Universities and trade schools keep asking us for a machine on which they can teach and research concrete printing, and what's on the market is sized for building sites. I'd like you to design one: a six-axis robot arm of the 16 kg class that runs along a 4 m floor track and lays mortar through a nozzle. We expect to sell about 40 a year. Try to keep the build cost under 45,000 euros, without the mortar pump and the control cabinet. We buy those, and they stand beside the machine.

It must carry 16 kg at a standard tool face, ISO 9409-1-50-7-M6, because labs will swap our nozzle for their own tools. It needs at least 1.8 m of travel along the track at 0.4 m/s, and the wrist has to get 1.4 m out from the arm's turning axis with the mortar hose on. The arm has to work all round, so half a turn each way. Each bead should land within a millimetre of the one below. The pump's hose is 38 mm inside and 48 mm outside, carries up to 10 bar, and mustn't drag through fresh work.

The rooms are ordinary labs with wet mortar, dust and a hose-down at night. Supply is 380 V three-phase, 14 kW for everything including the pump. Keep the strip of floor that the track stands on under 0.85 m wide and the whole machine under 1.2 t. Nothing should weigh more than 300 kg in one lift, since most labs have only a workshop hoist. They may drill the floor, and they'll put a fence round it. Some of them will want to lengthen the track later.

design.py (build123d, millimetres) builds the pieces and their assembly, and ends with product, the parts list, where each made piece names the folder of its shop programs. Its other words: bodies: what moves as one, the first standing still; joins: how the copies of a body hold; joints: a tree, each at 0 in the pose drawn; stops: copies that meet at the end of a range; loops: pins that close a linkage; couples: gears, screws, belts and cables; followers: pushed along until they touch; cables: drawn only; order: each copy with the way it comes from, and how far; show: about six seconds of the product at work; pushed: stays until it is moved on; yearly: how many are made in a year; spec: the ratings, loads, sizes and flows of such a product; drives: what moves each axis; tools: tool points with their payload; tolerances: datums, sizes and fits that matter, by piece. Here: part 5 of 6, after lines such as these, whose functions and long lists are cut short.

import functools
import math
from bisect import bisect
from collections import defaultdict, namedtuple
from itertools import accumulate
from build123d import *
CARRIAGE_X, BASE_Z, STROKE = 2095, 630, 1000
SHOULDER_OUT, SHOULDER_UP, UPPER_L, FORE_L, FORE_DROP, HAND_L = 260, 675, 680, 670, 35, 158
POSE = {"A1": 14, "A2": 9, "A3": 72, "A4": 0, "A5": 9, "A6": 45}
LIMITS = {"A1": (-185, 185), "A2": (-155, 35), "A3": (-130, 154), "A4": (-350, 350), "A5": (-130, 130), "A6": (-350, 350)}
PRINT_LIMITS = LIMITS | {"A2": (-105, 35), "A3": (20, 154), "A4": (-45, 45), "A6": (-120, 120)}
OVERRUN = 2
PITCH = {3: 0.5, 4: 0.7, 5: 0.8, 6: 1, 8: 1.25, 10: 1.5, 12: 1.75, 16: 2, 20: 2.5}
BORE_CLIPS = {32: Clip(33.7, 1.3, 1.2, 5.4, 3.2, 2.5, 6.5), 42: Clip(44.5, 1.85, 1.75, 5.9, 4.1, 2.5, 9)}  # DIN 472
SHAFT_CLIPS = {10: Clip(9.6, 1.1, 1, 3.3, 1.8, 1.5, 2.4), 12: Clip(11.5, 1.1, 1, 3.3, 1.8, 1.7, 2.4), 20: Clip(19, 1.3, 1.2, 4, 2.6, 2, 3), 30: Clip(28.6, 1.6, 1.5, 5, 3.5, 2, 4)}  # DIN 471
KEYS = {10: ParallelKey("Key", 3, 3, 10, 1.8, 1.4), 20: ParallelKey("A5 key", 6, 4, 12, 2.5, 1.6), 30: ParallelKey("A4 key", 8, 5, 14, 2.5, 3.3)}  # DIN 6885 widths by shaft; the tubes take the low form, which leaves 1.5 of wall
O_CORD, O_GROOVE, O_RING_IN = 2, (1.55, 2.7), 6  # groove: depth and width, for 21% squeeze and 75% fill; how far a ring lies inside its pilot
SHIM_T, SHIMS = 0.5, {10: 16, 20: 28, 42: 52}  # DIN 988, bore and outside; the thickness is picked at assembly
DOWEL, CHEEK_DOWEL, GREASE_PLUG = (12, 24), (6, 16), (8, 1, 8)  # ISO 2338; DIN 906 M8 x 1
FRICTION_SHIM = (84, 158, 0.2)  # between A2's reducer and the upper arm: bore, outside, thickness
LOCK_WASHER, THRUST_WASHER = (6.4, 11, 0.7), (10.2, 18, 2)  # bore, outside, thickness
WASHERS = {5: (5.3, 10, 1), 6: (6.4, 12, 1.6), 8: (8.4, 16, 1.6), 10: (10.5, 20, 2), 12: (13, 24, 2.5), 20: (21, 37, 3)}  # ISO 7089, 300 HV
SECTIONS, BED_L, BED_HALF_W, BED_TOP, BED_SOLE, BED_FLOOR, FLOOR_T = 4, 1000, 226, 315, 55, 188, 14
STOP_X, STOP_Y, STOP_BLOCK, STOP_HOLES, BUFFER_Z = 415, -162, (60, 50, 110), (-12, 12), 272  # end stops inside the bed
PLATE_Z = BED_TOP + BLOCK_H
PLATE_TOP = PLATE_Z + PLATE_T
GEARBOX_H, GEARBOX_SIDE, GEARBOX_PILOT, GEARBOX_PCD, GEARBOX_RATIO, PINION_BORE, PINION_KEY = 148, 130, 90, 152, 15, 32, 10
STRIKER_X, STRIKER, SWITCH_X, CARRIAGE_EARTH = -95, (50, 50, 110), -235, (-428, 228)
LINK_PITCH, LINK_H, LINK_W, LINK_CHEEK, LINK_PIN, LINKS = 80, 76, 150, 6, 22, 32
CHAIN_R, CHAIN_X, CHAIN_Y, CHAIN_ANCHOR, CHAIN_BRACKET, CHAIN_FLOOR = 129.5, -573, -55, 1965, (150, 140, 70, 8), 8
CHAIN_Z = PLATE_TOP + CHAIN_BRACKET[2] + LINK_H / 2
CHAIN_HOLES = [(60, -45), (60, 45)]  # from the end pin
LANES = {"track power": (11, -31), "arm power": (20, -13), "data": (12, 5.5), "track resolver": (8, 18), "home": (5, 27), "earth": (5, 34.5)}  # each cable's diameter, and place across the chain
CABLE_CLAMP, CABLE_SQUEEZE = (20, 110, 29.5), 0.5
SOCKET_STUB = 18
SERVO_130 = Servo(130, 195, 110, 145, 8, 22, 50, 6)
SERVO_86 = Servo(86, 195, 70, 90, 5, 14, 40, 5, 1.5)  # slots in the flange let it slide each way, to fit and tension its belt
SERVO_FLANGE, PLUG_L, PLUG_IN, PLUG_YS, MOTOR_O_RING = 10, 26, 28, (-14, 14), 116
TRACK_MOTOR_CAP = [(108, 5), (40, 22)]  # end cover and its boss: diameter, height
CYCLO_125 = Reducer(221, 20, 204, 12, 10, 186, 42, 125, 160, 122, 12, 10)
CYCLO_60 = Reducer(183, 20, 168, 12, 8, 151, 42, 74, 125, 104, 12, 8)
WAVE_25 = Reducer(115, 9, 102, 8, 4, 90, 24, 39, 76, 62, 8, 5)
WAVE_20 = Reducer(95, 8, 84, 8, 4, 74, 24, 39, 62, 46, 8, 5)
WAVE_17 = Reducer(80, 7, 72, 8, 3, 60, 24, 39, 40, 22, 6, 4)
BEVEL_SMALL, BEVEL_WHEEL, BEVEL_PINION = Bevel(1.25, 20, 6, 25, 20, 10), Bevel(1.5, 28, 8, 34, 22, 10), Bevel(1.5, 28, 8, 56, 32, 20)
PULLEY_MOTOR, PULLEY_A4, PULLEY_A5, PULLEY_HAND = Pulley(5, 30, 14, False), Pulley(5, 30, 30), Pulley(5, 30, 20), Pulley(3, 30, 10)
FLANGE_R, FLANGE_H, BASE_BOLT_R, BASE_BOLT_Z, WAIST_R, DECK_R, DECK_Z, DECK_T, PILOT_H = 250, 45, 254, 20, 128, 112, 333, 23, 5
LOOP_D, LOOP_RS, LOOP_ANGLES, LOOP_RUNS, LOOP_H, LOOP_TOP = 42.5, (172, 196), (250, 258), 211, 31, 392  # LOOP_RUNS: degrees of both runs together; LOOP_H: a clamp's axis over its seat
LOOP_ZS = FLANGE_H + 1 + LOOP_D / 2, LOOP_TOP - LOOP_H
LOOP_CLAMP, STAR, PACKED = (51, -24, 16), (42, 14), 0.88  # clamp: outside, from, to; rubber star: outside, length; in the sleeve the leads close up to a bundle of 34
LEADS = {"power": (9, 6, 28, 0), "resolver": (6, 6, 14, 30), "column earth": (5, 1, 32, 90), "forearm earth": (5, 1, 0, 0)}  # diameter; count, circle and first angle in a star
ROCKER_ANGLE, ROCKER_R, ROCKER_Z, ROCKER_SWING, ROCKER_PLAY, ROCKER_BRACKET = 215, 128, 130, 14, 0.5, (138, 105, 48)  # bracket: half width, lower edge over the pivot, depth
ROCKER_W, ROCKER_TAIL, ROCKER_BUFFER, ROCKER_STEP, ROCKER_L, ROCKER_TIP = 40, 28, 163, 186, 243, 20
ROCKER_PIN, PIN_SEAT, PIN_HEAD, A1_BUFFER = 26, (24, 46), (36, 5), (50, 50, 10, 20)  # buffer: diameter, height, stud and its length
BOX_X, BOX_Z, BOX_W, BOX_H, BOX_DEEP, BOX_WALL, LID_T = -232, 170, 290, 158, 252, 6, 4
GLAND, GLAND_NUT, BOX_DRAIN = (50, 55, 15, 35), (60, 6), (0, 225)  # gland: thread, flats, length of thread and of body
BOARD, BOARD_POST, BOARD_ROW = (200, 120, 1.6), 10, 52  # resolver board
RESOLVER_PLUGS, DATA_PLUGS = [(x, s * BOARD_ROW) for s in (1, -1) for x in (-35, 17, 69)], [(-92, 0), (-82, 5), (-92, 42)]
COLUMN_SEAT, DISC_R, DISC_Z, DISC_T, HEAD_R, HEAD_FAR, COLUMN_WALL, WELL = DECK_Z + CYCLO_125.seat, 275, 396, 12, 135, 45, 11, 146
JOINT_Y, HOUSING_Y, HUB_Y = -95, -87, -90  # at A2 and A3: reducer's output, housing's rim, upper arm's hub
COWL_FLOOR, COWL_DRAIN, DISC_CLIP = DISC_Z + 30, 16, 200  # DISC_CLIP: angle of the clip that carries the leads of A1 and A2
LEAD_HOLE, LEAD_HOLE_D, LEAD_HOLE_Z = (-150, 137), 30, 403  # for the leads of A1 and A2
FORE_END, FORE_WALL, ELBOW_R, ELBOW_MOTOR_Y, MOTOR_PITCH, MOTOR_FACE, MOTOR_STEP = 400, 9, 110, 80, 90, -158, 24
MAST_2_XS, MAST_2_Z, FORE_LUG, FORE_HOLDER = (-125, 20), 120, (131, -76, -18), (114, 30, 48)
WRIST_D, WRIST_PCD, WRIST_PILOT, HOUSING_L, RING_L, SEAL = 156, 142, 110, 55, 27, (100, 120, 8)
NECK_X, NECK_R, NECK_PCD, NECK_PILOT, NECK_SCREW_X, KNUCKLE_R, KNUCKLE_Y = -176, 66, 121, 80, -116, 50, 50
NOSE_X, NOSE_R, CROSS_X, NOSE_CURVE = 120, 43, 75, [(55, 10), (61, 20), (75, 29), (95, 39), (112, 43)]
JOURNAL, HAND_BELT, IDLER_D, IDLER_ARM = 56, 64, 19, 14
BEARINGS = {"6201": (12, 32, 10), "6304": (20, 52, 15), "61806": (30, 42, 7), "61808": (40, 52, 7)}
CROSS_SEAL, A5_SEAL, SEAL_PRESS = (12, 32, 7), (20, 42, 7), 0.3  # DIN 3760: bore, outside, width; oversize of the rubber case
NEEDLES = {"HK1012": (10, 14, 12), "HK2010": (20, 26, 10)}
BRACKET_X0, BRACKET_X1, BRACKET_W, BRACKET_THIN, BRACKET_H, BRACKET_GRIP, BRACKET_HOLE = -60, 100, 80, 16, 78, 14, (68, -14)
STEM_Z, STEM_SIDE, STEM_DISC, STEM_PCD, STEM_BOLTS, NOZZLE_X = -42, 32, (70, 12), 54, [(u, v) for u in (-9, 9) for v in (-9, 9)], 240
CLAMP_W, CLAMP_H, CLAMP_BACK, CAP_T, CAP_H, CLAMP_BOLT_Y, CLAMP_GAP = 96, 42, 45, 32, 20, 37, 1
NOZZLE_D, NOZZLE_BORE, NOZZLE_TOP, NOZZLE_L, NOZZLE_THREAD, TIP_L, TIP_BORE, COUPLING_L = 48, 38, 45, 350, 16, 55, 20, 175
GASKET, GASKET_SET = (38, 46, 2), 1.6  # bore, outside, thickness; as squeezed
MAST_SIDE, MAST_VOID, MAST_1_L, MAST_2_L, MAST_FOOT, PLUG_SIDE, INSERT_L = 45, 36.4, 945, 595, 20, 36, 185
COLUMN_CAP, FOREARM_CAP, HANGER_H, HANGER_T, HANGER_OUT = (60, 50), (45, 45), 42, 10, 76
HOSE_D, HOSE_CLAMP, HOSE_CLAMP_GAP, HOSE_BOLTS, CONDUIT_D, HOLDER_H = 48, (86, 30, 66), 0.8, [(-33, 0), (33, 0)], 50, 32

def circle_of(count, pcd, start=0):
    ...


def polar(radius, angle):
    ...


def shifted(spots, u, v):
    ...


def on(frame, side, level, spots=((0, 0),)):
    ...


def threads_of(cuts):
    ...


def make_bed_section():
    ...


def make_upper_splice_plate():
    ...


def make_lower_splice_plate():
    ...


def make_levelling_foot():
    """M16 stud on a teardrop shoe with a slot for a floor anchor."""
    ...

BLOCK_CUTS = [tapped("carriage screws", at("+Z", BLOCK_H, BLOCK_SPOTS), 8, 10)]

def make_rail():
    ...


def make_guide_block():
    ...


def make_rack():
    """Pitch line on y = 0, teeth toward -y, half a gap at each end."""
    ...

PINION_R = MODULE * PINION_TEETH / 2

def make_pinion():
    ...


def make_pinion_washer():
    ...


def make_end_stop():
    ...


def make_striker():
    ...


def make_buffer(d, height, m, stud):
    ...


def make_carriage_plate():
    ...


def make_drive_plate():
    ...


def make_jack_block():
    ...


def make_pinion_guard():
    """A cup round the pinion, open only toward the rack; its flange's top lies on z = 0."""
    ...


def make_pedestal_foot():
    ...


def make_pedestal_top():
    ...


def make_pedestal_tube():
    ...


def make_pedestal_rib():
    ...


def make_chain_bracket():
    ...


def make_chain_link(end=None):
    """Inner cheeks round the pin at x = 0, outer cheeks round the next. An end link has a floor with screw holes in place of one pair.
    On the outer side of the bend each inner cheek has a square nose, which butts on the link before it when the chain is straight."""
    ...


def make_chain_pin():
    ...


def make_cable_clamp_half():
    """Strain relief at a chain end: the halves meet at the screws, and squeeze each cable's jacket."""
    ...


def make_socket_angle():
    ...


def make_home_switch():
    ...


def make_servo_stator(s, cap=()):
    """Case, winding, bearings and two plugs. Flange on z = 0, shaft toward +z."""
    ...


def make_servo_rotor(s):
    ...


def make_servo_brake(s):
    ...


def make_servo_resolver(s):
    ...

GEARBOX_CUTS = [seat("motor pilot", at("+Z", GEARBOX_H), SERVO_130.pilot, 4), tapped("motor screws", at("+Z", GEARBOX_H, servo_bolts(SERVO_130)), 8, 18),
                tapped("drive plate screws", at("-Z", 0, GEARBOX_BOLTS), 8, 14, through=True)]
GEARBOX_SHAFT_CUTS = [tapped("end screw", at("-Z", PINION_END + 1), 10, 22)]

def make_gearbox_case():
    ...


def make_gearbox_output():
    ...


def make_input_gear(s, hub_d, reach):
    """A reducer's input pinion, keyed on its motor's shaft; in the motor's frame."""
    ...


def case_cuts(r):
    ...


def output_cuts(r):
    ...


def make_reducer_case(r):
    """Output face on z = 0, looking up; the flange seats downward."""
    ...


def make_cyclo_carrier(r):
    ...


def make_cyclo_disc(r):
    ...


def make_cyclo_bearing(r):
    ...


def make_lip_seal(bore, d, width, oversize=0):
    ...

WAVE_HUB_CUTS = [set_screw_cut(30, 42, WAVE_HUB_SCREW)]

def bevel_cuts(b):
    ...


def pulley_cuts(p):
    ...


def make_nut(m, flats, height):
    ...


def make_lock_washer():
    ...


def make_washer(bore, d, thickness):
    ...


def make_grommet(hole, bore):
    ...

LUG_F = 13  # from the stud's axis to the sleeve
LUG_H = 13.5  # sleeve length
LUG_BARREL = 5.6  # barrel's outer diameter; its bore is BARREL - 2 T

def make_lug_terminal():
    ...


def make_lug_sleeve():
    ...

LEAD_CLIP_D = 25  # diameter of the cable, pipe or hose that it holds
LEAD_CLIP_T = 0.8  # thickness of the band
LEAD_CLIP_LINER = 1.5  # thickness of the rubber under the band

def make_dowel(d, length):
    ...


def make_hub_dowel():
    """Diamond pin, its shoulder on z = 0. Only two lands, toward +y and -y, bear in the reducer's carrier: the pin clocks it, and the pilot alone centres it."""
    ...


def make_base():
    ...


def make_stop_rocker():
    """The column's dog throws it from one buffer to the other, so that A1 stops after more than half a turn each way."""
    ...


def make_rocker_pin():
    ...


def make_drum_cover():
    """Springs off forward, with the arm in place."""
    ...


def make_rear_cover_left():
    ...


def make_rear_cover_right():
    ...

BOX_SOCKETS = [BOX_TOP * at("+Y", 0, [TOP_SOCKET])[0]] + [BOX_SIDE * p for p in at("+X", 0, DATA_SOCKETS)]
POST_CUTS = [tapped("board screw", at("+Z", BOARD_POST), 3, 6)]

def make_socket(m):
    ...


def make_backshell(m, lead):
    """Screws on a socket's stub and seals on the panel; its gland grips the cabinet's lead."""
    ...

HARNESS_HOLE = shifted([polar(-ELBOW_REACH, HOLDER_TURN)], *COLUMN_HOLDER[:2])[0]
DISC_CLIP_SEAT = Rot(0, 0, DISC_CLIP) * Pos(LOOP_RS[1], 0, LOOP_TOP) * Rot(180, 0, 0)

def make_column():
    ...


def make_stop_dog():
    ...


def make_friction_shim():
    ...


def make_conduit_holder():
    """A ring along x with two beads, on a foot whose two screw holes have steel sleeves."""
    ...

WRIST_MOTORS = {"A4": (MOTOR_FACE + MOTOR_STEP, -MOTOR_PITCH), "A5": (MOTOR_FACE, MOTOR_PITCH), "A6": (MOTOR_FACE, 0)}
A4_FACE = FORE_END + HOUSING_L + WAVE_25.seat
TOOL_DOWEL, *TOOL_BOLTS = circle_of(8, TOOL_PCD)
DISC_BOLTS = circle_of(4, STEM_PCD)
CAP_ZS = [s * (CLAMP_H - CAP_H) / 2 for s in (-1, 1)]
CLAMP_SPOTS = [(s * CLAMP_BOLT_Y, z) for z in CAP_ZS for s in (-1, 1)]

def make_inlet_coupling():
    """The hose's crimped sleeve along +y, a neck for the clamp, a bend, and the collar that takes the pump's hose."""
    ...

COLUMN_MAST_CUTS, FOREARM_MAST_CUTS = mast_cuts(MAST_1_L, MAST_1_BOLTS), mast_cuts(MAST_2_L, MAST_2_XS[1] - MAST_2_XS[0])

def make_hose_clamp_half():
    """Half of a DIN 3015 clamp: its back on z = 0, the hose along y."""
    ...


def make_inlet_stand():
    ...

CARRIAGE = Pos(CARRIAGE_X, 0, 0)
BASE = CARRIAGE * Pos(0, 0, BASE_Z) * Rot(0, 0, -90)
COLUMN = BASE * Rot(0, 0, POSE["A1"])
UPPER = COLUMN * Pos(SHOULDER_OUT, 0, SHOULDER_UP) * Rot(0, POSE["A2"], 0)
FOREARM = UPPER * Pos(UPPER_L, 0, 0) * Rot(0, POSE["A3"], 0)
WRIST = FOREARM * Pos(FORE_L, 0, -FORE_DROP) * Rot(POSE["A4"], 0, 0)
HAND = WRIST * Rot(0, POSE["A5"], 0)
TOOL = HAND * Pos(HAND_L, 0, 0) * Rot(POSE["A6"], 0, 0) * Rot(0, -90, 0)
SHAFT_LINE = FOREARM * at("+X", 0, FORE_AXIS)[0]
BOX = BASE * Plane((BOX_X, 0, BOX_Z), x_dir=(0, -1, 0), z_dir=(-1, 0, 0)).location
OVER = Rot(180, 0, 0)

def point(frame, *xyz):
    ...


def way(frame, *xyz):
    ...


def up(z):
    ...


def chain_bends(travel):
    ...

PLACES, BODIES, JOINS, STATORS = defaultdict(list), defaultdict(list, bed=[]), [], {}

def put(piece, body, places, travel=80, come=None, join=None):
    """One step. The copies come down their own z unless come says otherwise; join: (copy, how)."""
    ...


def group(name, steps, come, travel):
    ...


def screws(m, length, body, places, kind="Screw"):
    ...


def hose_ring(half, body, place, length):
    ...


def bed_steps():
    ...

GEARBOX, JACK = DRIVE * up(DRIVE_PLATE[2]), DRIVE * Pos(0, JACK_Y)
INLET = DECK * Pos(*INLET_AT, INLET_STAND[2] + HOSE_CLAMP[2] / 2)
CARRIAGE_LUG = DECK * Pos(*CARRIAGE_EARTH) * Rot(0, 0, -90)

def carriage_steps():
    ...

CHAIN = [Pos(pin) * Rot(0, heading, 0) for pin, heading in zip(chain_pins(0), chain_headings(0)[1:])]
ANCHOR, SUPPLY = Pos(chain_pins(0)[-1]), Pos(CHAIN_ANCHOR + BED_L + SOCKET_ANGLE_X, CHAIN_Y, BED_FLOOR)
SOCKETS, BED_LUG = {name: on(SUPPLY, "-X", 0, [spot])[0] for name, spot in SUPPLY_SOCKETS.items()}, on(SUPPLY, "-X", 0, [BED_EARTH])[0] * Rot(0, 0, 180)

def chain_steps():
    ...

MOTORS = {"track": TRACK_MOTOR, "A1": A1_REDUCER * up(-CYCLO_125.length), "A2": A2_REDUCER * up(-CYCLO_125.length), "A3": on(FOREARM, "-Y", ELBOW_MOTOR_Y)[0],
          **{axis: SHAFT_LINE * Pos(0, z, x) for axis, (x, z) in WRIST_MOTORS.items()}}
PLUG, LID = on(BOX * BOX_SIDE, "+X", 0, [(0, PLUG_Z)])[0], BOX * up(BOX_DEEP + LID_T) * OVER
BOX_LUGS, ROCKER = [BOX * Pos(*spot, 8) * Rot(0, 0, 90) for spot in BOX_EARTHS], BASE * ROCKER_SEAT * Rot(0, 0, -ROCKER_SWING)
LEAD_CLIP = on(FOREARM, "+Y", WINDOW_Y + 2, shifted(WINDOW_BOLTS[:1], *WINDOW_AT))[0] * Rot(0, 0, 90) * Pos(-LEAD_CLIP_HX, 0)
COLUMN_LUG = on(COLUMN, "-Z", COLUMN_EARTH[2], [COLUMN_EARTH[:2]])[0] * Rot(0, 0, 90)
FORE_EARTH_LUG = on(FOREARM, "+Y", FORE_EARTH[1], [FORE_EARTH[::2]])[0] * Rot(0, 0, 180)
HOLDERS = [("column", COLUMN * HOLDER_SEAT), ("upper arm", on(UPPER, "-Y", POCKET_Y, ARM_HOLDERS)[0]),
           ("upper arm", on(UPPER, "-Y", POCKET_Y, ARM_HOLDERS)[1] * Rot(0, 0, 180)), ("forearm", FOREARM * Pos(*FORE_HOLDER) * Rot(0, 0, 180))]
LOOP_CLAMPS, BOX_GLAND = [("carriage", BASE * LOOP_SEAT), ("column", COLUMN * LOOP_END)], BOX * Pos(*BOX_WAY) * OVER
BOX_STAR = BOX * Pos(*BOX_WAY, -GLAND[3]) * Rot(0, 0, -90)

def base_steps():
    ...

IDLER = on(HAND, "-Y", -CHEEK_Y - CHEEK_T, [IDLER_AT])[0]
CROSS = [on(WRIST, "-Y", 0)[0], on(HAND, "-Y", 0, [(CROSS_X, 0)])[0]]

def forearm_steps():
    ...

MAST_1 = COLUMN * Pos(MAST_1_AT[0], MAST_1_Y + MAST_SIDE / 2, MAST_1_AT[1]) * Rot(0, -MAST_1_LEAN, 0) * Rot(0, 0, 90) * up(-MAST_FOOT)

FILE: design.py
MAST_2 = FOREARM * Pos(MAST_2_XS[1], 0, MAST_2_Z + MAST_SIDE / 2) * Rot(0, -90, 0) * up(-MAST_FOOT)
HANGERS = [MAST_1 * up(MAST_1_L) * Rot(0, 0, -90), MAST_2 * up(MAST_2_L)]
NOZZLE = TOOL * Pos(NOZZLE_X, 0, NOZZLE_TOP)
TIP = NOZZLE * up(NOZZLE_THREAD - GASKET_SET - NOZZLE_L - TIP_L)


def print_head_steps():
    steps = []
    for body, mast, hanger in (("column", MAST_1, HANGERS[0]), ("forearm", MAST_2, HANGERS[1])):
        foot, head = COLUMN_MAST_CUTS if body == "column" else FOREARM_MAST_CUTS
        insert = mast * Pos((PLUG_SIDE - MAST_VOID) / 2, 0)
        steps += [*group(f"{body} mast", [put(f"{body.title()} mast", body, mast), put("Mast insert", body, insert, 200, way(mast * OVER))], way(mast, 1, 0, 0), 80),
                  screws(10, 65, body, [mast * p for p in foot.places]),
                  put(f"{body.title()} hanger", body, hanger), screws(8, 16, body, mast * head.places[0]), *hose_ring("Hose guide half", body, hanger * Pos(0, HANGER_OUT) * OVER * Rot(0, 0, 90), 80)]
    down, disc_place, clamp = way(TOOL * OVER), on(TOOL, "+X", BRACKET_X1, [(0, STEM_Z)])[0], TOOL * Pos(NOZZLE_X, 0, STEM_Z)
    out, squeeze = way(disc_place), up((GASKET_SET - GASKET[2]) / 2)
    return steps + [
        put("Tool dowel", "flange", TOOL * Pos(*TOOL_DOWEL, -6), 20, down, ("Tool flange-1", "press")),
        put("Tool bracket", "flange", TOOL, 40, down), screws(6, 25, "flange", on(TOOL, "-Z", -BRACKET_GRIP, TOOL_BOLTS)),
        *group("stem", [put("Stem disc", "flange", disc_place), put("Stem", "flange", disc_place * up(STEM_DISC[1])), screws(6, 20, "flange", on(disc_place, "-Z", 7, STEM_BOLTS))], out, 40),
        screws(6, 16, "flange", on(disc_place, "+Z", STEM_DISC[1] - 6, DISC_BOLTS)),
        put("Nozzle clamp", "flange", clamp, come=out), screws(6, 25, "flange", on(clamp, "+X", 10 - CLAMP_BACK, STEM_BOLTS)),
        put("Nozzle tube", "flange", NOZZLE * up(-NOZZLE_L), come=out),
        put("Clamp cap", "flange", [clamp * up(z) for z in CAP_ZS], come=out, join=("Nozzle tube-1", "clamp")), screws(8, 45, "flange", on(clamp, "+X", CAP_T, CLAMP_SPOTS)),
        *[put("Nozzle gasket", "flange", end * squeeze, 10) for end in (NOZZLE, NOZZLE * up(-NOZZLE_L) * OVER)],
        put("Nozzle tip", "flange", TIP, 30, down), put("Hose coupling", "flange", NOZZLE * up(GASKET_SET - NOZZLE_THREAD), 30)]


ORDER = bed_steps() + carriage_steps() + chain_steps() + base_steps() + forearm_steps() + print_head_steps()

# ================================================================ pieces
ORANGE, BED_GREY, WHITE, BLACK = "#ff7412 paint", "#c9d8dc paint", "#e4eef4 paint", "#26292e paint"
IRON, STEEL, ALLOY, WROUGHT, STAINLESS = "cast iron", "mild steel S235", "aluminium A356", "aluminium 6061-T6", "stainless steel 304"
MADE = [
    (IRON, BED_GREY, ["Bed section"]),
    (STEEL, BED_GREY, ["Upper splice plate", "Lower splice plate", "End stop", "Striker", "Socket angle"]),
    (STEEL, WHITE, ["Carriage plate", "Pedestal foot", "Pedestal tube", "Pedestal rib", "Pedestal top"]),
    (STEEL, BLACK, ["Chain bracket", "Drive plate", "Jack block"]),
    ("steel C45", "blackened steel", ["Rack", "Pinion washer", "Tool flange", "Stop peg", "Stop block", "Stop rocker", "Pulley spacer"]),
    ("alloy steel 42CrMo4", "blackened steel", ["Pinion", "Stop dog", "Rocker pin"]),
    ("case-hardening steel 16MnCr5", "ground steel", ["A4 shaft", "A5 shaft", "A6 shaft", "Cross shaft"]),
    ("steel DC01", "#cfe0f4 paint", ["Drum cover"]),
    ("steel DC01", BLACK, ["Rear cover left", "Rear cover right"]),
    (ALLOY, ORANGE, ["Base", "Column", "Upper arm", "Forearm", "Wrist neck", "Swing housing", "Drive cheek"]),
    (ALLOY, BLACK, ["Connector box"]),
    (WROUGHT, BLACK, ["Box lid", "Cable clamp half"]),
    (WROUGHT, ORANGE, ["Window cover", "Wrist housing", "Seal ring", "Belt cheek", "Nose cap"]),
    ("steel C45", ORANGE, ["Roll flange"]),
    ("PA12", ORANGE, ["Belt cover"]),
    ("PA12", "#2b3644 plastic", ["Hose guide half", "Harness tray", "Pinion guard"]),
    (WROUGHT, "anodised aluminium", ["Bearing sleeve", "Tool bracket", "Stem disc", "Stem", "Nozzle clamp", "Clamp cap", "Column hanger", "Forearm hanger", "Mast insert", "Inlet stand"]),
    ("aluminium 6063-T6", "anodised aluminium", ["Column mast", "Forearm mast"]),
    (STAINLESS, "stainless steel", ["Nozzle tube", "Nozzle tip"]),
    ("FR4", "green", ["Resolver board"])]
PIECES = {name: {"folder": name.lower().replace(" ", "_"), "material": material, "finish": finish} for material, finish, names in MADE for name in names}


def buy(name, sold_as, material, finish, grams, threads=()):
    PIECES[name] = {"bought": sold_as, "material": material, "finish": finish, "grams": grams, **({"threads": list(threads)} if threads else {})}


def thread(male, d, pitch, z0, z1):
    return {"male": male, "d": d, "pitch": pitch, "from": [0, 0, z0], "to": [0, 0, z1]}


PIECES["Nozzle tube"]["threads"] = [thread(True, NOZZLE_D, 1.5, 0, NOZZLE_THREAD + 2), thread(True, NOZZLE_D, 1.5, NOZZLE_L, NOZZLE_L - NOZZLE_THREAD - 2)]
PIECES["Nozzle tip"]["threads"] = [thread(False, NOZZLE_D, 1.5, TIP_L, TIP_L - NOZZLE_THREAD)]
for kind, rating, grams in (("Track motor", "130 frame, 400 V, 2 kW, 6.4 N m, 3000 rpm", 10000), ("A1 motor", "130 frame, 400 V, 2.6 kW, 7.8 N m, 3200 rpm", 10500),
                            ("A2 motor", "130 frame, 400 V, 3.9 kW, 11.7 N m, 3200 rpm", 14000), ("A3 motor", "110 frame, 400 V, 1.6 kW, 4.9 N m, 3200 rpm", 7500),
                            ("Wrist motor", "86 frame, slotted flange, 400 V, 0.8 kW, 1.3 N m, 6000 rpm", 4200), ("A6 motor", "86 frame, keyed hollow shaft, 400 V, 0.8 kW, 1.3 N m, 6000 rpm", 4200)):
    for part, share in (("stator", 0.62), ("rotor", 0.24), ("brake", 0.12), ("resolver", 0.02)):
        buy(f"{kind} {part}", f"AC servo motor {rating}, IP65 with shaft seal and plugs, with 24 V brake, resolver and thermistor as thermal protector", "steel", "#343a44 paint" if part == "stator" else "steel", round(share * grams))
for kind, rating, weights in (("Main reducer", "125, 121 to 1, 1225 N m, with motor flange", (9000, 4200, 330, 1000, 230, 30)), ("Elbow reducer", "60, 121 to 1, 600 N m", (4000, 2700, 260, 620, 180, 22))):
    for part, grams in zip(("case", "carrier", "input gear", "disc", "main bearing", "lip seal"), weights):
        buy(f"{kind} {part}", f"sealed cycloidal reducer, greased for life, size {rating}", *(("rubber FKM", "black rubber") if part == "lip seal" else ("steel", "ground steel")), grams)
for kind, r in (("Main reducer", CYCLO_125), ("Elbow reducer", CYCLO_60)):
    PIECES[f"{kind} carrier"]["threads"] = threads_of(output_cuts(r))
PIECES["Main reducer case"]["threads"] = threads_of(case_cuts(CYCLO_125))

for axis, r, rating, weights in (("A4", WAVE_25, "25, hollow, keyway 8 wide, 80 to 1, 63 N m", (750, 480, 350)), ("A5", WAVE_20, "20, high torque, 100 to 1, 52 N m", (480, 340, 200)),
                                 ("A6", WAVE_17, "17, high torque, 50 to 1, 21 N m", (420, 150, 90))):
    for part, grams, cuts in zip(("circular spline", "flexspline", "wave generator"), weights, ([], output_cuts(r), WAVE_HUB_CUTS * (r is WAVE_25))):
        buy(f"{axis} {part}", f"sealed strain wave reducer with crossed roller bearing, greased for life, size {rating}", "steel", "ground steel" if axis != "A5" or cuts else ORANGE, grams, threads_of(cuts))
for part, grams, cuts in (("case", 7500, GEARBOX_CUTS), ("output", 4000, GEARBOX_SHAFT_CUTS), ("sun", 350, [])):
    buy(f"Track gearbox {part}", "planetary gearbox 120, 15 to 1, 210 N m", "steel", BLACK if part == "case" else "ground steel", grams, threads_of(cuts))
for size, grams in (("6201", 37), ("6304", 144), ("61806", 26), ("61808", 33)):
    for ring, share in (("inner", 0.35), ("outer", 0.65)):
        buy(f"Bearing {size} {ring} ring", "sealed ball bearing {}, {} x {} x {}".format(size, *BEARINGS[size]), "bearing steel", "ground steel", round(share * grams))
for size, kind, grams in (("HK1012", "sealed (2RS) and greased", 4), ("HK2010", "greased", 12)):
    buy(f"Needle bearing {size}", "drawn cup needle bearing {}, {}, {} x {} x {}".format(size, kind, *NEEDLES[size]), "bearing steel", "ground steel", grams)
for name, b, grams in (("Small bevel", BEVEL_SMALL, 38), ("A5 bevel wheel", BEVEL_WHEEL, 95), ("A5 bevel pinion", BEVEL_PINION, 165)):
    buy(name, f"hardened and ground Zerol mitre bevel gear, module {b.module}, {b.teeth} teeth, bore {b.bore} with keyway {KEYS[b.bore].width} wide", "steel", "blackened steel", grams, threads_of(bevel_cuts(b)))
for name, p, grams in (("Motor pulley", PULLEY_MOTOR, 58), ("A4 shaft pulley", PULLEY_A4, 48), ("A5 shaft pulley", PULLEY_A5, 55), ("Hand pulley", PULLEY_HAND, 24)):
    buy(name, f"timing pulley HTD {p.pitch}M, {p.teeth} teeth, 9 mm belt, bore {p.bore} with keyway {KEYS[p.bore].width if p.bore in KEYS else SERVO_86.key} wide", "aluminium", "aluminium", grams, threads_of(pulley_cuts(p)))
for name, p, centres, grams in (("Wrist belt", PULLEY_MOTOR, MOTOR_PITCH, 10), ("Hand belt", PULLEY_HAND, CROSS_X, 5)):
    buy(name, f"timing belt HTD {p.pitch}M, 9 wide, endless, {p.pitch * p.teeth + 2 * centres} long", "rubber", "black rubber", grams)
for name, grams in (("Chain link", 210), ("Chain moving end", 380), ("Chain fixed end", 290), ("Chain pin", 6)):
    buy(name, "drag chain 60 x 125, pitch 80, bend radius 125", "PA6-GF30", "#ffd400 plastic" if name == "Chain pin" else "#2b3644 plastic", grams)
buy("Rail", "profile rail 30, 4000 long, with two long blocks, 47.3 kN", "bearing steel", "ground steel", 17900)
buy("Guide block", PIECES["Rail"]["bought"], "bearing steel", "ground steel", 1160, threads_of(BLOCK_CUTS))
buy("Levelling foot", "levelling foot M16 x 85, teardrop shoe with anchor slot, 1500 kg", "steel", "zinc steel", 1100, [thread(True, 16, 2, 36, 128)])
buy("Track buffer", "rubber buffer 40 x 30, stud M8", "rubber", "black rubber", 60, [thread(True, 8, 1.25, 0, -9)])
buy("Axis buffer", "rubber buffer 25 x 12, stud M6", "rubber", "black rubber", 12, [thread(True, 6, 1, 0, -10)])
buy("Small buffer", "polyurethane rubber buffer 18 x 12, stud M6", "rubber", "black rubber", 8, [thread(True, 6, 1, 0, -6)])
buy("A1 buffer", "polyurethane rubber buffer 50 x 50, 90 Shore A, stud M10", "rubber", "black rubber", 170, [thread(True, A1_BUFFER[2], PITCH[A1_BUFFER[2]], 0, -A1_BUFFER[3])])
buy("Block buffer", "polyurethane rubber block buffer 45 x 40 x 30, 90 Shore A, on a steel base with a sunk hole", "rubber", "black rubber", 130)
buy("Home switch", "inductive proximity switch M12, 24 V PNP, 4 mm", "brass", "nickel", 45, [thread(True, 12, 1, 0, -78)])
buy("Motor plug", "rectangular connector 16B, 32 poles and earth, 500 V 16 A, housing and keyed hood", "aluminium", "#aab4b6 paint", 420)
buy("Data socket", "keyed circular connector with plug, 12 poles, 60 V 4 A, IP67, M20 x 1.5", "brass", "nickel", 80, [thread(True, 20, 1.5, 0, -SOCKET_STUB)])
buy("Track power socket", "keyed circular power connector with plug, 6 poles, 630 V 20 A, IP67, M20 x 1.5", "brass", "nickel", 90, [thread(True, 20, 1.5, 0, -SOCKET_STUB)])
buy("Arm power socket", "keyed circular power connector with plug, 31 poles, 500 V 16 A, IP67, M32 x 1.5", "brass", "nickel", 210, [thread(True, 32, 1.5, 0, -SOCKET_STUB)])
for m, grams in ((20, 70), (32, 150)):
    buy(f"Backshell M{m}", f"connector backshell with cable gland, IP67, M{m} x 1.5", "brass", "nickel", grams, [thread(False, m, 1.5, 0, 14)])
buy("Earth lug", "crimp ring terminal M6, yellow, 4-6 mm2", "copper, tinned", "tin", 1.9)
buy("Earth lug sleeve", PIECES["Earth lug"]["bought"], "pvc", "yellow plastic", 0.2)
buy("Lock washer", "toothed lock washer DIN 6798 A 6.4", "spring steel", "zinc steel", 0.3)
buy("Box gland", "cable gland M50 x 1.5 for a multi-hole insert, with flange gasket, IP68", "brass", "nickel", 240, [thread(True, GLAND[0], 1.5, 0, -GLAND[2])])
buy("Gland nut", "lock nut M50 x 1.5", "brass", "nickel", 55, [thread(False, GLAND[0], 1.5, 0, GLAND_NUT[1])])
buy("Cable star", "multi-hole sealing insert 42 x 14, holes 6 x 9, 6 x 6 and 2 x 5", "rubber NBR", "black rubber", 14)
buy("Hub dowel", "diamond locating pin, hardened, head 8 f6 x 10, shank 6 p6 x 9", "steel", "ground steel", 4.6)
buy("Tray sleeve", "spacer sleeve for M6, 6.6 x 9 x 3", "steel", "zinc steel", 0.7)
buy("Friction shim", "diamond-coated friction shim {1} x {0} x {2}, with 12 holes of 11 and one of 9".format(*FRICTION_SHIM), "steel", "nickel", 20)
buy("Box drain", "drain and breather plug M12 x 1.5, IP66", "brass", "nickel", 14, [thread(True, 12, 1.5, 0, -BOX_WALL)])
buy("Harness clamp", "conduit clamp with latching cap, size 36, foot with two steel-sleeved holes", "PA6", "black plastic", 35)
buy("Column grommet", "rubber grommet for a 30 mm hole, 30 x 24, 8 mm panel", "rubber", "black rubber", 6)
buy("Lead clip band", "P-clip 25 mm, band 12 wide, rubber-lined steel, M5", "zinc steel", "zinc steel", 9)
buy("Lead clip liner", PIECES["Lead clip band"]["bought"], "rubber", "black rubber", 2.5)
PIECES["Lead clip band"]["flexible"] = True  # 0.8 strip, opened and closed by hand
for d, grams in ((32, 2.2), (42, 5.4)):
    buy(f"Bore circlip {d}", "bore circlip DIN 472 {0} x {1.thick}, groove {1.groove} x {1.slot}".format(d, BORE_CLIPS[d]), "spring steel", "blackened steel", grams)
for d, grams in ((10, 0.4), (12, 0.5), (20, 1.3), (30, 3.3)):
    buy(f"Shaft circlip {d}", "shaft circlip DIN 471 {0} x {1.thick}, groove {1.groove} x {1.slot}".format(d, SHAFT_CLIPS[d]), "spring steel", "blackened steel", grams)
for d, grams in ((10, 0.5), (20, 1.2), (42, 2.9)):
    buy(f"Shim {d}", f"shim washer DIN 988 {d} x {SHIMS[d]} x {SHIM_T}", "steel", "steel", grams)
for k, grams in zip(KEYS.values(), (0.7, 2, 3.9)):
    buy(k.name, f"parallel key DIN 6885 A {k.width} x {k.height} x {k.length}", "steel", "steel", grams)
buy("Steady bush", "slit guide ring of bronze-filled PTFE for a 12 bore, 1.5 x 9.5", "PTFE", "#6b5a3c plastic", 1.4)
PIECES["Steady bush"]["flexible"] = True  # 1.5 strip, opened by hand
buy("Screw plug", "hexagon socket screw plug DIN 906 M8 x 1", "steel", ORANGE, 2.4, [thread(True, *GREASE_PLUG[:2], 0, -GREASE_PLUG[2])])
buy("Thrust washer", "sintered bronze thrust washer 10 x 18 x 2", "sintered bronze", "bronze", 2.4)
buy("Nozzle gasket", "flat gasket 38 x 46 x 2, EPDM", "rubber EPDM", "black rubber", 1.3)
for name, grams in (("Tensioner arm", 20), ("Tensioner roller", 12)):
    buy(name, "belt tensioner, ball-bearing roller 19 x 10 on a swing arm", "steel", "zinc steel", grams)
buy("Board post", "hexagon standoff M3 x 10, male and female", "brass", "nickel", 2, threads_of(POST_CUTS) + [thread(True, 3, 0.5, 0, -LID_T)])
buy("Conduit holder", "conduit holder with ball sleeve, size 48, foot with two steel-sleeved holes", "PA6", "black plastic", 55)
buy("Conduit elbow", "conduit elbow, 90 degrees, size 48", "PA6", "black plastic", 80)
for name, size, grams in (("A4 shaft seal", SEAL, 35), ("A5 shaft seal", A5_SEAL, 12), ("Cross shaft seal", CROSS_SEAL, 8)):
    buy(name, "rotary shaft seal {} x {} x {}, type A".format(*size), "rubber FKM", "black rubber", grams)
buy("Hose coupling", "swivel coupling DN38, M48 x 1.5, with union nut and crimp sleeve for a 38 x 48 mortar hose, 16 bar", "steel", "zinc steel", 1500, [thread(False, NOZZLE_D, 1.5, 0, NOZZLE_THREAD)])
buy("Inlet coupling", "bend DN38 with collar and crimp sleeve for a 38 x 48 mortar hose, 16 bar", "steel", "#8fc46a paint", 1000)
buy("Hose clamp half", "pipe clamp half DIN 3015, group 6, 48", "PP", "#2b3644 plastic", 45)
PIECES |= {name: {"bought": "ISO4762 " + name[6:], **({"finish": "zinc steel"} if name in ("Screw M10x20", "Screw M8x20", "Screw M12x40") else {})} for name in PLACES if name.startswith("Screw M")}
PIECES |= {name: {"bought": "ISO4762 " + name.split()[-1], "finish": ORANGE} for name in PLACES if name.startswith("Hub screw")}
PIECES |= {f"Washer M{m}": {"bought": f"ISO7089 M{m}", **({"finish": ORANGE} if m in (8, 10) else {})} for m in WASHERS}
PIECES |= {name: {"bought": f"ORING {name[7:]}x{O_CORD}", "material": "rubber NBR"} for name in PLACES if name.startswith("O-ring")}
PIECES |= {"Foot nut": {"bought": "ISO4032 M16"}, "Holder screw": {"bought": "ISO7380 M6x16"}, "Set screw": {"bought": "ISO4026 M4x5"}, "Cover screw": {"bought": "ISO7380 M6x12", "finish": "zinc steel"},
           "Cover tapping screw": {"bought": "TAPPING 2.9x19"}, "Tool dowel": {"bought": "ISO2338 6x12"}, "Dowel": {"bought": "ISO2338 12x24"},
           "Cheek dowel": {"bought": "ISO2338 6x16"}, "Jack nut": {"bought": "ISO4032 M8"}}


# ================================================================ joints, gearing and drives
def hinge(name, fixed, moving, frame, axis=(0, 0, 1)):
    limits = {"range": [limit - POSE[name] for limit in LIMITS[name]]} if name in LIMITS else {}
    return {"name": name, "type": "hinge", "on": fixed, "moves": moving, "at": point(frame), "axis": way(frame, *axis), **limits}


def spinner(name, fixed, frame):
    return hinge(name, fixed, name, frame)


def couple(follows, drive, follower, driver, **how):
    return {"follows": follows, "drive": drive, "between": [follower, driver], **how}


def drive(joint, motor, rated, peak, speed, number=1, **more):
    return {"joint": joint, "by": [f"{motor} stator-{number}", f"{motor} rotor-{number}"], "rated": rated, "peak": peak, "speed": speed, "brake": True, **more}


JOINTS = [
    {"name": "track", "type": "slide", "on": "bed", "moves": "carriage", "at": point(CARRIAGE, 0, 0, PLATE_Z), "axis": [1, 0, 0], "range": [-STROKE, STROKE]},
    hinge("A1", "carriage", "column", BASE * up(DECK_Z)),
    hinge("A2", "column", "upper arm", UPPER * Pos(0, JOINT_Y), (0, 1, 0)),
    hinge("A3", "upper arm", "forearm", FOREARM * Pos(0, JOINT_Y), (0, 1, 0)),
    hinge("A4", "forearm", "wrist", SHAFT_LINE * up(A4_FACE)),
    hinge("A5", "wrist", "hand", WRIST, (0, 1, 0)),
    hinge("A6", "hand", "flange", TOOL * OVER),
    spinner("pinion", "carriage", GEARBOX),
    # The A6 rotor turns in its stator on the forearm; its angle, like the A5 shaft's, is counted from the wrist, whose axis it shares
    *[spinner(f"{axis} rotor", body, MOTORS[axis]) for axis, body in (("track", "carriage"), ("A1", "column"), ("A2", "column"), ("A3", "forearm"), ("A4", "forearm"), ("A5", "forearm"), ("A6", "wrist"))],
    spinner("A4 shaft", "forearm", SHAFT_LINE), spinner("A5 shaft", "wrist", SHAFT_LINE), spinner("A5 input", "wrist", on(WRIST, "+Y", KNUCKLE_Y)[0]),
    spinner("neck cross shaft", "wrist", CROSS[0] * up(JOURNAL)), spinner("hand cross shaft", "hand", CROSS[1] * up(JOURNAL)), spinner("A6 input", "hand", on(HAND, "+X", NOSE_X)[0]),
    spinner("tensioner roller", "hand", IDLER * up(15)),
    spinner("stop rocker", "carriage", ROCKER * up(ROCKER_W / 2)) | {"range": [0, 2 * ROCKER_SWING]},
    *[hinge(f"chain {k + 1}", f"chain link {k}" if k else "carriage", f"chain link {k + 1}", place, (0, -1, 0)) | {"range": [-0.1 - bend, 38 - bend], "limp": True}
      for k, (place, bend) in enumerate(zip(CHAIN, chain_bends(0)))]]
STOPS = [
    *[{"joint": "track", "at": s * STROKE, "between": ["Striker-1", f"Track buffer-{k}"]} for k, s in ((1, -1), (2, 1))],
    # A1 ends at 187 degrees each way, where the column's dog has thrown the rocker against one of these.
    *[{"joint": "stop rocker", "at": at_angle, "between": ["Stop rocker-1", f"A1 buffer-{k}"]} for k, at_angle in ((1, 0), (2, 2 * ROCKER_SWING))],
    *[{"joint": axis, "at": limit + s * OVERRUN - POSE[axis], "between": [moving, fixed]}
      for axis, moving, buffers in (("A2", "Stop block-1", ("Small buffer-1", "Block buffer-1")), ("A3", "Stop peg-1", ("Axis buffer-1", "Axis buffer-2")))
      for limit, s, fixed in zip(LIMITS[axis], (-1, 1), buffers)]]
COUPLES = [
    couple("pinion", "track", "Pinion-1", "Rack-1", ratio=math.degrees(1 / PINION_R)),  # past the middle of the bed it runs on Rack-2
    couple("track rotor", "pinion", "Track gearbox sun-1", "Track gearbox output-1", ratio=-GEARBOX_RATIO, unit=True),
    couple("A1 rotor", "A1", "Main reducer input gear-1", "Main reducer carrier-1", ratio=121, unit=True),
    couple("A2 rotor", "A2", "Main reducer input gear-2", "Main reducer carrier-2", ratio=-121, unit=True),
    couple("A3 rotor", "A3", "Elbow reducer input gear-1", "Elbow reducer carrier-1", ratio=121, unit=True),
    couple("A4 shaft", "A4", "A4 wave generator-1", "A4 flexspline-1", ratio=-80, unit=True),
    couple("A4 rotor", "A4 shaft", "Motor pulley-1", "A4 shaft pulley-1", belt="Wrist belt-1"),
    couple("A5 input", "A5", "A5 wave generator-1", "A5 flexspline-1", ratio=-100, unit=True),
    couple("A5 shaft", "A5 input", "A5 bevel pinion-1", "A5 bevel wheel-1", ratio=1),
    couple("A5 rotor", "A5 shaft", "Motor pulley-2", "A5 shaft pulley-1", belt="Wrist belt-2"),
    couple("A6 input", "A6", "A6 wave generator-1", "A6 flexspline-1", ratio=-50, unit=True),
    couple("hand cross shaft", "A6 input", "Small bevel-4", "Small bevel-3", ratio=-1),
    couple("neck cross shaft", "hand cross shaft", "Hand pulley-1", "Hand pulley-2", belt="Hand belt-1"),
    couple("A6 rotor", "neck cross shaft", "Small bevel-1", "Small bevel-2", ratio=1)]
DRIVES = [drive("track", "Track motor", 1850, 5000, 500), drive("A1", "A1 motor", 800, 2000, 156), drive("A2", "A2 motor", 1200, 3000, 156), drive("A3", "A3 motor", 500, 1250, 156),
          drive("A4", "Wrist motor", 63, 137, 330), drive("A5", "Wrist motor", 52, 107, 330, 2, **{"with": "A4"}), drive("A6", "A6 motor", 21, 44, 615, **{"with": "A4"})]


# ================================================================ cables
def route(body, frame, *stations):
    """Points (x, y, z) or (x, y, z, dx, dy, dz) in a frame."""
    return [[body, point(frame, *s[:3]), *([way(frame, *s[3:])] if s[3:] else [])] for s in stations]


def cable(d, finish, *routes):
    """A point that has no direction takes the line between its neighbours."""
    run = [station for part in routes for station in part]
    aims = [list((Vector(run[min(k + 1, len(run) - 1)][1]) - Vector(run[max(k - 1, 0)][1])).normalized()) for k in range(len(run))]
    return {"d": d, "finish": finish, "through": [(station + [aim])[:3] for station, aim in zip(run, aims)]}


def plug(axis, k):
    """Straight into a motor's power plug (0) or resolver plug (1)."""
    body, stator, s = STATORS[axis]
    return route(body, stator, *((s.side / 2 + PLUG_L + out, PLUG_YS[k], PLUG_IN - s.length, -1, 0, 0) for out in (8, 0)))


LUG_L, LUG_Z = LUG_F + LUG_H, LOCK_WASHER[2] + LUG_BARREL / 2
LEAD_CLIP_Z = LEAD_CLIP_D / 2 + LEAD_CLIP_LINER + LEAD_CLIP_T


def chain_cable(name, finish, *onward):
    """From the socket angle in the bed, through the chain and the clamps at its ends, to the carriage."""
    (d, y), clamp = LANES[name], CHAIN_HOLES[0][0]
    start = route("bed", BED_LUG, (LUG_L, 0, LUG_Z, 1, 0, 0), (LUG_L + 20, 0, 30, 0, 0, 1)) if name == "earth" else route("bed", SOCKETS[name], (0, 0, 34, 0, 0, 1))
    links = [station for n, link in enumerate(CHAIN) for station in route(f"chain link {n + 1}", link, (LINK_PITCH / 2, y, 0, -1, 0, 0))]
    return cable(d, finish, start, route("bed", SUPPLY, (-400, y, 12, -1, 0, 0)),
                 route("bed", Pos(CHAIN_ANCHOR, CHAIN_Y, BED_FLOOR), (clamp, y, CHAIN_FLOOR + CABLE_CLAMP[2], -1, 0, 0)), links[::-1],
                 route("carriage", CARRIAGE, *((CHAIN_X + x, CHAIN_Y + y, CHAIN_Z - 0.5, 1, 0, 0) for x in (clamp, clamp + 40))), *onward)


def through_holder(k, *xs):
    return route(*HOLDERS[k], *((x, 0, HOLDER_H + 3, math.copysign(1, xs[-1] - xs[0]), 0, 0) for x in xs))


def in_clamp(k, u, v, *xs):
    """In the harness clamp on the base (0) or on the column (1). u, v: the place in the bundle, outward and toward the inside of the bend."""
    return route(*LOOP_CLAMPS[k], *((x, u if k else -u, LOOP_H + v, -1 if k else 1, 0, 0) for x in xs))


def rolling_loop(u, v):
    """From the clamp on the base along the drum's floor, up round the bend, and back to the clamp under the column. The bend travels half as far as A1."""
    (low, high), (inner, outer), start, end = LOOP_ZS, LOOP_RS, LOOP_ANGLES[0], LOOP_ANGLES[1] + POSE["A1"]
    turn_at, mouth = (LOOP_RUNS + start + end) / 2, (LOOP_CLAMP[1] + STAR[1], LOOP_CLAMP[2])[bool(u or v):]
    bend = [route("carriage", BASE * Rot(0, 0, turn_at + math.degrees(t / r)), (r + u, 0, (low + high) / 2 + z, 2 * (outer - inner) / (math.pi * (high - low)), *polar(1, 90 + a)))
            for a in (-60, -30, 0, 30, 60) for (t, z), r in [(polar((high - low) / 2 - v, a), inner + (outer - inner) * (a + 90) / 180)]]
    return (in_clamp(0, u, v, *mouth) + route("carriage", BASE, *((*polar(inner + u, a), low + v, *polar(1, a + 90), 0) for k in range(1, 5) for a in [start + (turn_at - start) * k / 4])) + sum(bend, [])
            + route("column", BASE, *((*polar(outer + u, a), high - v, *polar(1, a - 90), 0) for k in range(3) for a in [turn_at + (end - turn_at) * k / 3])) + in_clamp(1, u, v, *mouth[::-1]))


def through_base(kind, n=0):
    """A lead's way from the box's gland, down under the rocker, and through both stars and the sleeve between them."""
    u, v = circle_of(*LEADS[kind][1:])[n]
    return (route("carriage", BOX_STAR, *((u, v, z, 0, 0, -1) for z in (GLAND[2] + GLAND[3], 0)))
            + route("carriage", BASE, (-152 - u, -v, 152, 0, 0, -1), (*polar(LOOP_RS[0] + u - 4, ROCKER_ANGLE - 6), LOOP_ZS[0] + 3 + v, *polar(1, ROCKER_ANGLE + 84), 0))
            + in_clamp(0, u, v, LOOP_CLAMP[1]) + rolling_loop(PACKED * u, PACKED * v) + in_clamp(1, u, v, LOOP_CLAMP[1]))


def to_disc_clip(u, v):
    """Under the column's disc, inside of the leads that rise into the conduit."""
    angle = (DISC_CLIP + LOOP_ANGLES[1]) / 2 - 4
    return (route("column", COLUMN, (*polar(LOOP_RS[1] - 10 + u, angle), LOOP_ZS[1] - v, *polar(1, angle - 90), 0.1))
            + route("column", COLUMN * DISC_CLIP_SEAT, (u, 0, LEAD_CLIP_Z + v, 0, 1, 0)))


def motor_lead(k, n, axis):
    """The n-th power (0) or resolver (1) lead, from the connector box to its motor."""
    kind = ("power", "resolver")[k]
    hole, lane = (LEAD_HOLE, polar(6, 180 * n + 90 * k)) if n < 2 else (HARNESS_HOLE, polar(13 - 7 * k, 90 * n + 45 * k))
    start = route("carriage", LID, (*RESOLVER_PLUGS[n], LID_T + BOARD_POST + BOARD[2], 0, 0, 1)) if k else route("carriage", PLUG, (28 * (n // 2 - 1), 10 * (n % 2) - 5, 10, 0, 0, -1))
    under = to_disc_clip(*lane) + route("column", COLUMN, (*polar(LOOP_RS[1] + lane[0], 155), LOOP_ZS[1] - lane[1], *polar(1, 65), 0)) if n < 2 else []
    return cable(LEADS[kind][0], "black rubber", start, through_base(kind, n), under,
                 route("column", COLUMN, (*shifted([hole], *lane)[0], DISC_Z + 6, 0, 0, 1)), MOTOR_WAYS[axis], plug(axis, k))


def to_lug(body, place):
    return route(body, place, (LUG_L, 0, LUG_Z, -1, 0, 0))


def earth_lead(k, *onward):
    """From its own lug and screw in the box."""
    return cable(5, "#7fb23a plastic", route("carriage", BOX_LUGS[k], (LUG_L, 0, LUG_Z, 1, 0, 0), (LUG_L + 26, 4, 28, 0, 0.2, 1)), *onward)


CONDUIT = (through_holder(0, -42, 10) + route("column", COLUMN, (20, -195, 449), (108, -204, 481), (180, -214, 553), (236, -203, 625)) + through_holder(1, -42, 10)
           + route("upper arm", UPPER, (UPPER_L / 2, -142, 0, 1, 0, 0)) + through_holder(2, 10, -42) + route("forearm", FOREARM, (22, -184, 5), (83, -214, 39), (150, -160, 68), (188, -55, 76)) + through_holder(3, -42, 10))
PAST_ELBOW = CONDUIT + route("forearm", FOREARM, (50, 46, 104))
MOTOR_WAYS = {"A1": route("column", COLUMN, (-160, 115, 480), (-150, 60, 580)),
              "A2": route("column", COLUMN, (-135, 122, 510), (-60, 118, 580), (55, 215, 655)),
              "A3": PAST_ELBOW + route("forearm", FOREARM, (12, 150, 140)),
              **{axis: PAST_ELBOW + route("forearm", FOREARM, (-30, 56, 118)) + route("forearm", LEAD_CLIP, (0, 0, LEAD_CLIP_Z, 0, 1, 0))
                 + route("forearm", FOREARM, (-265, 115, 0.75 * z - 10)) for axis, (_, z) in WRIST_MOTORS.items()}}
IN_GUIDE = [(s * HOSE_CLAMP[1] / 2, HANGER_OUT, -HOSE_CLAMP[2] / 2, 1, 0, 0) for s in (-1, 1)]
# The mortar hose is clamped at the inlet and on both masts, and nothing slides. 2080 rise behind the pedestal, on a chord of 1600 at most, and wind round the drum with A1;
# 1330 sag between the masts, and 1520 bow out to the nozzle, which carries half of that: 25 N. For work above 1.1 m the forearm's clamp is set 200 further back on the hose.
HOSE_RISE = [(-185, 305, 455), (-20, 415, 485), (145, 440, 600), (220, 430, 790), (185, 430, 1020)]
HOSE_BOW = [(1115, 48, 1090), (1182, -45, 1020), (1250, -195, 910), (1300, -335, 775), (1310, -390, 595), (1280, -355, 405), (1215, -240, 215)]

# The controller stands in a cabinet of its own (380 V, three phases, 14 kW with the pump) behind a 32 A breaker, and plugs into the backs of the sockets in the bed.
# Rails, all from the cabinet:
#   400 V from seven servo amplifiers; peak current: track 12 A, A1 14 A, A2 16 A, A3 9 A, A4 to A6 5 A each; 1.5 mm2 cores, with protective earth
#   24 V, 5 A from the brake outputs; 24 V, 0.4 A for the resolver board and the home switch; the board has a 750 mA fuse, and makes 5 V and from that 3.3 V twice, for logic and for measuring
# Motors and brakes A1 to A6: amplifiers and brake outputs 1 to 6, by the arm's motor cable, the motor plug and one power lead each.
# Resolvers and thermistors A1 to A6: one resolver lead each to J1 to J6 of the resolver board, and from its J7 by the data cable to the cabinet.
# The lower socket in the box's side is for service: J10, with a 100 mA resettable fuse and an RS-485 driver of its own. Leads are drawn in first, and their plugs crimped on after.
# Earth: from the cabinet to the bed's earth screw, on by its own lead to the carriage, by the arm's motor cable to the box and each motor, and from the box to column and forearm.
# Track motor and brake: amplifier and brake output 7, by its own power cable; its resolver and thermistor: feedback input 7, by its own cable.
# Home switch: digital input 1, by its lead. There is no fan.
# Stop: the pendant plugs into the cabinet. Its stop button and enabling grip, the cabinet's button and the fence's gate lie in two hard-wired channels on the cabinet's safety relay,
#   which drops two mains contactors in series and all brakes. Eight cores of the data cable carry both stop and both enabling channels on to J7, and bare tracks to J9 and the
#   upper socket in the box's side, for a helper's stop button and grip; unused, its plug bridges them. No chip lies in these loops, and a broken core or a pulled plug is a stop.
CABLES = [
    cable(HOSE_D, "#3c4146 rubber", route("carriage", INLET, (0, 40, 0, 0, 1, 0), (0, 100, 0, 0, 1, 0)), route("carriage", CARRIAGE, *HOSE_RISE),  # mortar hose
          route("column", COLUMN, (-365, 235, 620), (-352, 230, 855), (-345, 260, 1065), (-295, 250, 1240)), route("column", HANGERS[0], *IN_GUIDE),
          route("column", COLUMN, (55, 240, 1285), (210, 260, 1125)), route("upper arm", COLUMN, (365, 245, 985), (550, 185, 920)), route("forearm", COLUMN, (745, 110, 970)),
          route("forearm", HANGERS[1], *IN_GUIDE), route("forearm", COLUMN, *HOSE_BOW[:5]),
          route("flange", COLUMN, *HOSE_BOW[5:]), route("flange", NOZZLE, (0, 0, COUPLING_L + 20, 0, 0, -1), (0, 0, 100, 0, 0, -1))),
    cable(CONDUIT_D - 2, "#23262b plastic", PAST_ELBOW),  # corrugated conduit round the leads of A3 to A6
    cable(LOOP_D, "#23262b plastic", rolling_loop(0, 0)),  # and round all leads in the base
    chain_cable("arm power", "black rubber", route("carriage", CARRIAGE, (-350, -45, 515), (-268, 20, 538), (-255, 110, 545), (-252, 225, 575)), route("carriage", PLUG, (-72, 0, 64, 1, 0, 0))),  # arm's motor cable
    chain_cable("data", "#8d9096 plastic", route("carriage", CARRIAGE, (-385, -48, 492), (-345, -32, 560), (-340, 12, 670), (-345, 35, 770), (-337, 80, 886), (-252, 160, 958), (-120, 232, 972),
                                                 (20, 280, 970)), route("carriage", BOX * BOX_SOCKETS[0], (0, 0, 34, 0, 0, -1))),
    *[cable(d, "#8d9096 plastic", route("carriage", BOX * place, (0, 0, -SOCKET_STUB, 0, 0, -1)), route("carriage", LID, (x / 2, y / 2, 85), (x, y, LID_T + BOARD_POST + BOARD[2], 0, 0, -1)))
      for d, place, (x, y) in zip((7, 6, 4), BOX_SOCKETS, DATA_PLUGS)],  # 12, 8 and 4 cores
    chain_cable("track power", "#8d9096 plastic", route("carriage", CARRIAGE, (-425, -25, 478), (-432, 110, 472), (-420, 235, 500), (-372, 309, 595), (-361, 285, 672)), plug("track", 0)),
    chain_cable("track resolver", "black rubber", route("carriage", CARRIAGE, (-430, 10, 494), (-430, 110, 497), (-405, 205, 530), (-350, 280, 610), (-336, 270, 680)), plug("track", 1)),
    chain_cable("home", "black rubber", route("carriage", CARRIAGE, (-392, -28, 462), (-335, -38, 384, 1, -0.2, 0), (-258, -72, 384, 1, -1, 0), (SWITCH_X, STOP_Y + 22, 412, 0, -1, 0), (SWITCH_X, STOP_Y, PLATE_TOP + 12, 0, 0, -1))),
    chain_cable("earth", "#7fb23a plastic", route("carriage", CARRIAGE, (-434, -5, 478), (-430, 50, 445), (-429, 120, 425), (-428, 168, 416)), to_lug("carriage", CARRIAGE_LUG)),
    earth_lead(0, route("carriage", BOX, (102, 22, 64)), route("carriage", PLUG, (0, 0, -14, 0, 0, 1), (0, 0, 10, 0, 0, 1))),
    earth_lead(1, route("carriage", BOX, (50, 46, 68)), through_base("column earth"), to_disc_clip(-7, -7), to_lug("column", COLUMN_LUG)),

    earth_lead(2, route("carriage", BOX, (40, 40, 60)), through_base("forearm earth"), route("column", COLUMN, (*HARNESS_HOLE, DISC_Z + 6, 0, 0, 1)), CONDUIT,
               route("forearm", FOREARM, (78, 58, 74), (90, 74, 10), (118, 68, -28)), to_lug("forearm", FORE_EARTH_LUG)),
    cable(16, "#2b3644 plastic", route("column", COLUMN, (-100, 233, 1320), (-88, 233, 1285), (-86, 233, 1252))),  # tail of a strap round the hose
    cable(14, "black rubber", route("forearm", FOREARM, (160, 30, 78, 1, 0.2, -0.3), (235, 45, 45), (332, 45, 38), (431, 45, 48), (502, 45, 55))),  # spare line for a tool: capped, and drawn only from the conduit's end
    cable(20, "black rubber", route("forearm", FOREARM, (395, 45, 43), (431, 45, 48), (512, 45, 56))),  # its cap
    *[motor_lead(k, n, axis) for n, axis in enumerate(MOTOR_WAYS) for k in (0, 1)]]


def travel(start, end, seconds, arm_from, arm_to):
    count = abs(end - start) // 40
    return [{"move": {"track": (x := start + (end - start) * k // count), **{axis: arm_from[axis] + (arm_to[axis] - arm_from[axis]) * k / count for axis in arm_to},
                      **{f"chain {n + 1}": now - drawn for n, (now, drawn) in enumerate(zip(chain_bends(x), chain_bends(0)))}}, "seconds": seconds / count, "steady": True} for k in range(1, count + 1)]


def printing(swing, out, lift):
    x, _, z = point((COLUMN * Pos(SHOULDER_OUT, 0, SHOULDER_UP)).inverse() * WRIST)
    x, z, fore = x + out, z + lift, math.hypot(FORE_L, FORE_DROP)
    elbow = math.acos((x * x + z * z - UPPER_L ** 2 - fore ** 2) / (2 * UPPER_L * fore))
    a2 = math.degrees(math.atan2(-z, x) - math.atan2(fore * math.sin(elbow), UPPER_L + fore * math.cos(elbow))) - POSE["A2"]
    a3 = math.degrees(elbow - math.atan2(FORE_DROP, FORE_L)) - POSE["A3"]
    move = {"A1": swing, "A2": a2, "A3": a3, "A4": 0, "A5": -a2 - a3, "A6": swing}
    assert all(low <= POSE[axis] + move[axis] <= high for axis, (low, high) in PRINT_LIMITS.items())
    return move


SHOW = [*travel(0, 720, 1.5, printing(0, 0, 0), printing(0, 0, 0)), {"move": printing(20, 280, 0), "seconds": 0.9},
        *travel(720, -400, 2.3, printing(20, 280, 0), printing(-40, 280, 0)), {"move": printing(-30, 0, 20), "seconds": 0.8},
        {"move": printing(-10, 250, 650) | {"A4": 35}, "seconds": 1}, *travel(-400, 0, 1, printing(-10, 250, 650) | {"A4": 35}, printing(0, 0, 0))]


def copies(name, shape):
    return [place * shape for place in PLACES[name]]


if __name__ == "__main__":
    assembly = Compound(children=[
        *copies("Bed section", make_bed_section()),  # Bed section
        *copies("Levelling foot", make_levelling_foot()),  # Levelling foot
        *copies("Foot nut", make_nut(16, 24, 14.8)),  # Foot nut
        *copies("Upper splice plate", make_upper_splice_plate()),  # Upper splice plate
        *copies("Lower splice plate", make_lower_splice_plate()),  # Lower splice plate
        *copies("Rail", make_rail()),  # Rail
        *copies("Rack", make_rack()),  # Rack
        *copies("End stop", make_end_stop()),  # End stop
        *copies("Track buffer", make_buffer(40, 30, 8, 9)),  # Track buffer
        *copies("Hose clamp half", make_hose_clamp_half()),  # Hose clamp half
        *copies("Guide block", make_guide_block()),  # Guide block
        *copies("Carriage plate", make_carriage_plate()),  # Carriage plate
        *copies("Drive plate", make_drive_plate()),  # Drive plate
        *copies("Jack block", make_jack_block()),  # Jack block
        *copies("Jack nut", make_nut(8, 13, 6.8)),  # Jack nut
        *copies("Striker", make_striker()),  # Striker
        *copies("Home switch", make_home_switch()),  # Home switch
        *copies("Track gearbox case", make_gearbox_case()),  # Track gearbox case
        *copies("Track gearbox output", make_gearbox_output()),  # Track gearbox output
        *copies("Track gearbox sun", make_input_gear(SERVO_130, 40, 100)),  # Track gearbox sun
        *copies("Pinion", make_pinion()),  # Pinion
        *copies("Pinion washer", make_pinion_washer()),  # Pinion washer
        *copies("Pinion guard", make_pinion_guard()),  # Pinion guard
        *copies("Lock washer", make_lock_washer()),  # Lock washer
        *copies("Earth lug", make_lug_terminal()),  # Earth lug
        *copies("Earth lug sleeve", make_lug_sleeve()),  # Earth lug sleeve
        *copies("Track motor stator", make_servo_stator(SERVO_130, TRACK_MOTOR_CAP)),  # Track motor stator
        *copies("Track motor rotor", make_servo_rotor(SERVO_130)),  # Track motor rotor
        *copies("Track motor brake", make_servo_brake(SERVO_130)),  # Track motor brake
        *copies("Track motor resolver", make_servo_resolver(SERVO_130)),  # Track motor resolver
        *copies("Inlet stand", make_inlet_stand()),  # Inlet stand
        *copies("Inlet coupling", make_inlet_coupling()),  # Inlet coupling
        *copies("Pedestal foot", make_pedestal_foot()),  # Pedestal foot
        *copies("Pedestal tube", make_pedestal_tube()),  # Pedestal tube
        *copies("Pedestal rib", make_pedestal_rib()),  # Pedestal rib
        *copies("Pedestal top", make_pedestal_top()),  # Pedestal top
        *copies("Washer M5", make_washer(*WASHERS[5])),  # Washer M5
        *copies("Washer M6", make_washer(*WASHERS[6])),  # Washer M6
        *copies("Washer M8", make_washer(*WASHERS[8])),  # Washer M8
        *copies("Washer M10", make_washer(*WASHERS[10])),  # Washer M10
        *copies("Washer M12", make_washer(*WASHERS[12])),  # Washer M12
        *copies("Washer M20", make_washer(*WASHERS[20])),  # Washer M20
        *copies("Dowel", make_dowel(*DOWEL)),  # Dowel
        *copies("Hub dowel", make_hub_dowel()),  # Hub dowel
        *copies("Friction shim", make_friction_shim()),  # Friction shim
        *copies("Cheek dowel", make_dowel(*CHEEK_DOWEL)),  # Cheek dowel
        *copies("Chain moving end", make_chain_link("moving")),  # Chain moving end
        *copies("Chain link", make_chain_link()),  # Chain link
        *copies("Chain pin", make_chain_pin()),  # Chain pin
        *copies("Chain bracket", make_chain_bracket()),  # Chain bracket
        *copies("Chain fixed end", make_chain_link("fixed")),  # Chain fixed end
        *copies("Cable clamp half", make_cable_clamp_half()),  # Cable clamp half
        *copies("Socket angle", make_socket_angle()),  # Socket angle
        *copies("Track power socket", make_socket(20)),  # Track power socket
        *copies("Arm power socket", make_socket(32)),  # Arm power socket
        *copies("Data socket", make_socket(20)),  # Data socket
        *copies("Backshell M20", make_backshell(20, LANES["track power"][0])),  # Backshell M20
        *copies("Backshell M32", make_backshell(32, LANES["arm power"][0])),  # Backshell M32
        *copies("Column", make_column()),  # Column
        *copies("Column grommet", make_grommet(LEAD_HOLE_D, 24)),  # Column grommet
        *copies("Main reducer case", make_reducer_case(CYCLO_125)),  # Main reducer case
        *copies("Main reducer carrier", make_cyclo_carrier(CYCLO_125)),  # Main reducer carrier
        *copies("Main reducer input gear", make_input_gear(SERVO_130, 36, 97.9)),  # Main reducer input gear
        *copies("Main reducer disc", make_cyclo_disc(CYCLO_125)),  # Main reducer disc
        *copies("Main reducer main bearing", make_cyclo_bearing(CYCLO_125)),  # Main reducer main bearing
        *copies("Main reducer lip seal", make_lip_seal(CYCLO_125.out, CYCLO_125.out + 12, 8)),  # Main reducer lip seal
        *copies("Base", make_base()),  # Base
        *copies("Conduit holder", make_conduit_holder()),  # Conduit holder
        *copies("Drum cover", make_drum_cover()),  # Drum cover
        *copies("Rear cover left", make_rear_cover_left()),  # Rear cover left
        *copies("Rear cover right", make_rear_cover_right()),  # Rear cover right
        *copies("Stop rocker", make_stop_rocker()),  # Stop rocker
        *copies("Stop dog", make_stop_dog()),  # Stop dog
        *copies("Rocker pin", make_rocker_pin()),  # Rocker pin
        *copies("A1 buffer", make_buffer(*A1_BUFFER)),  # A1 buffer
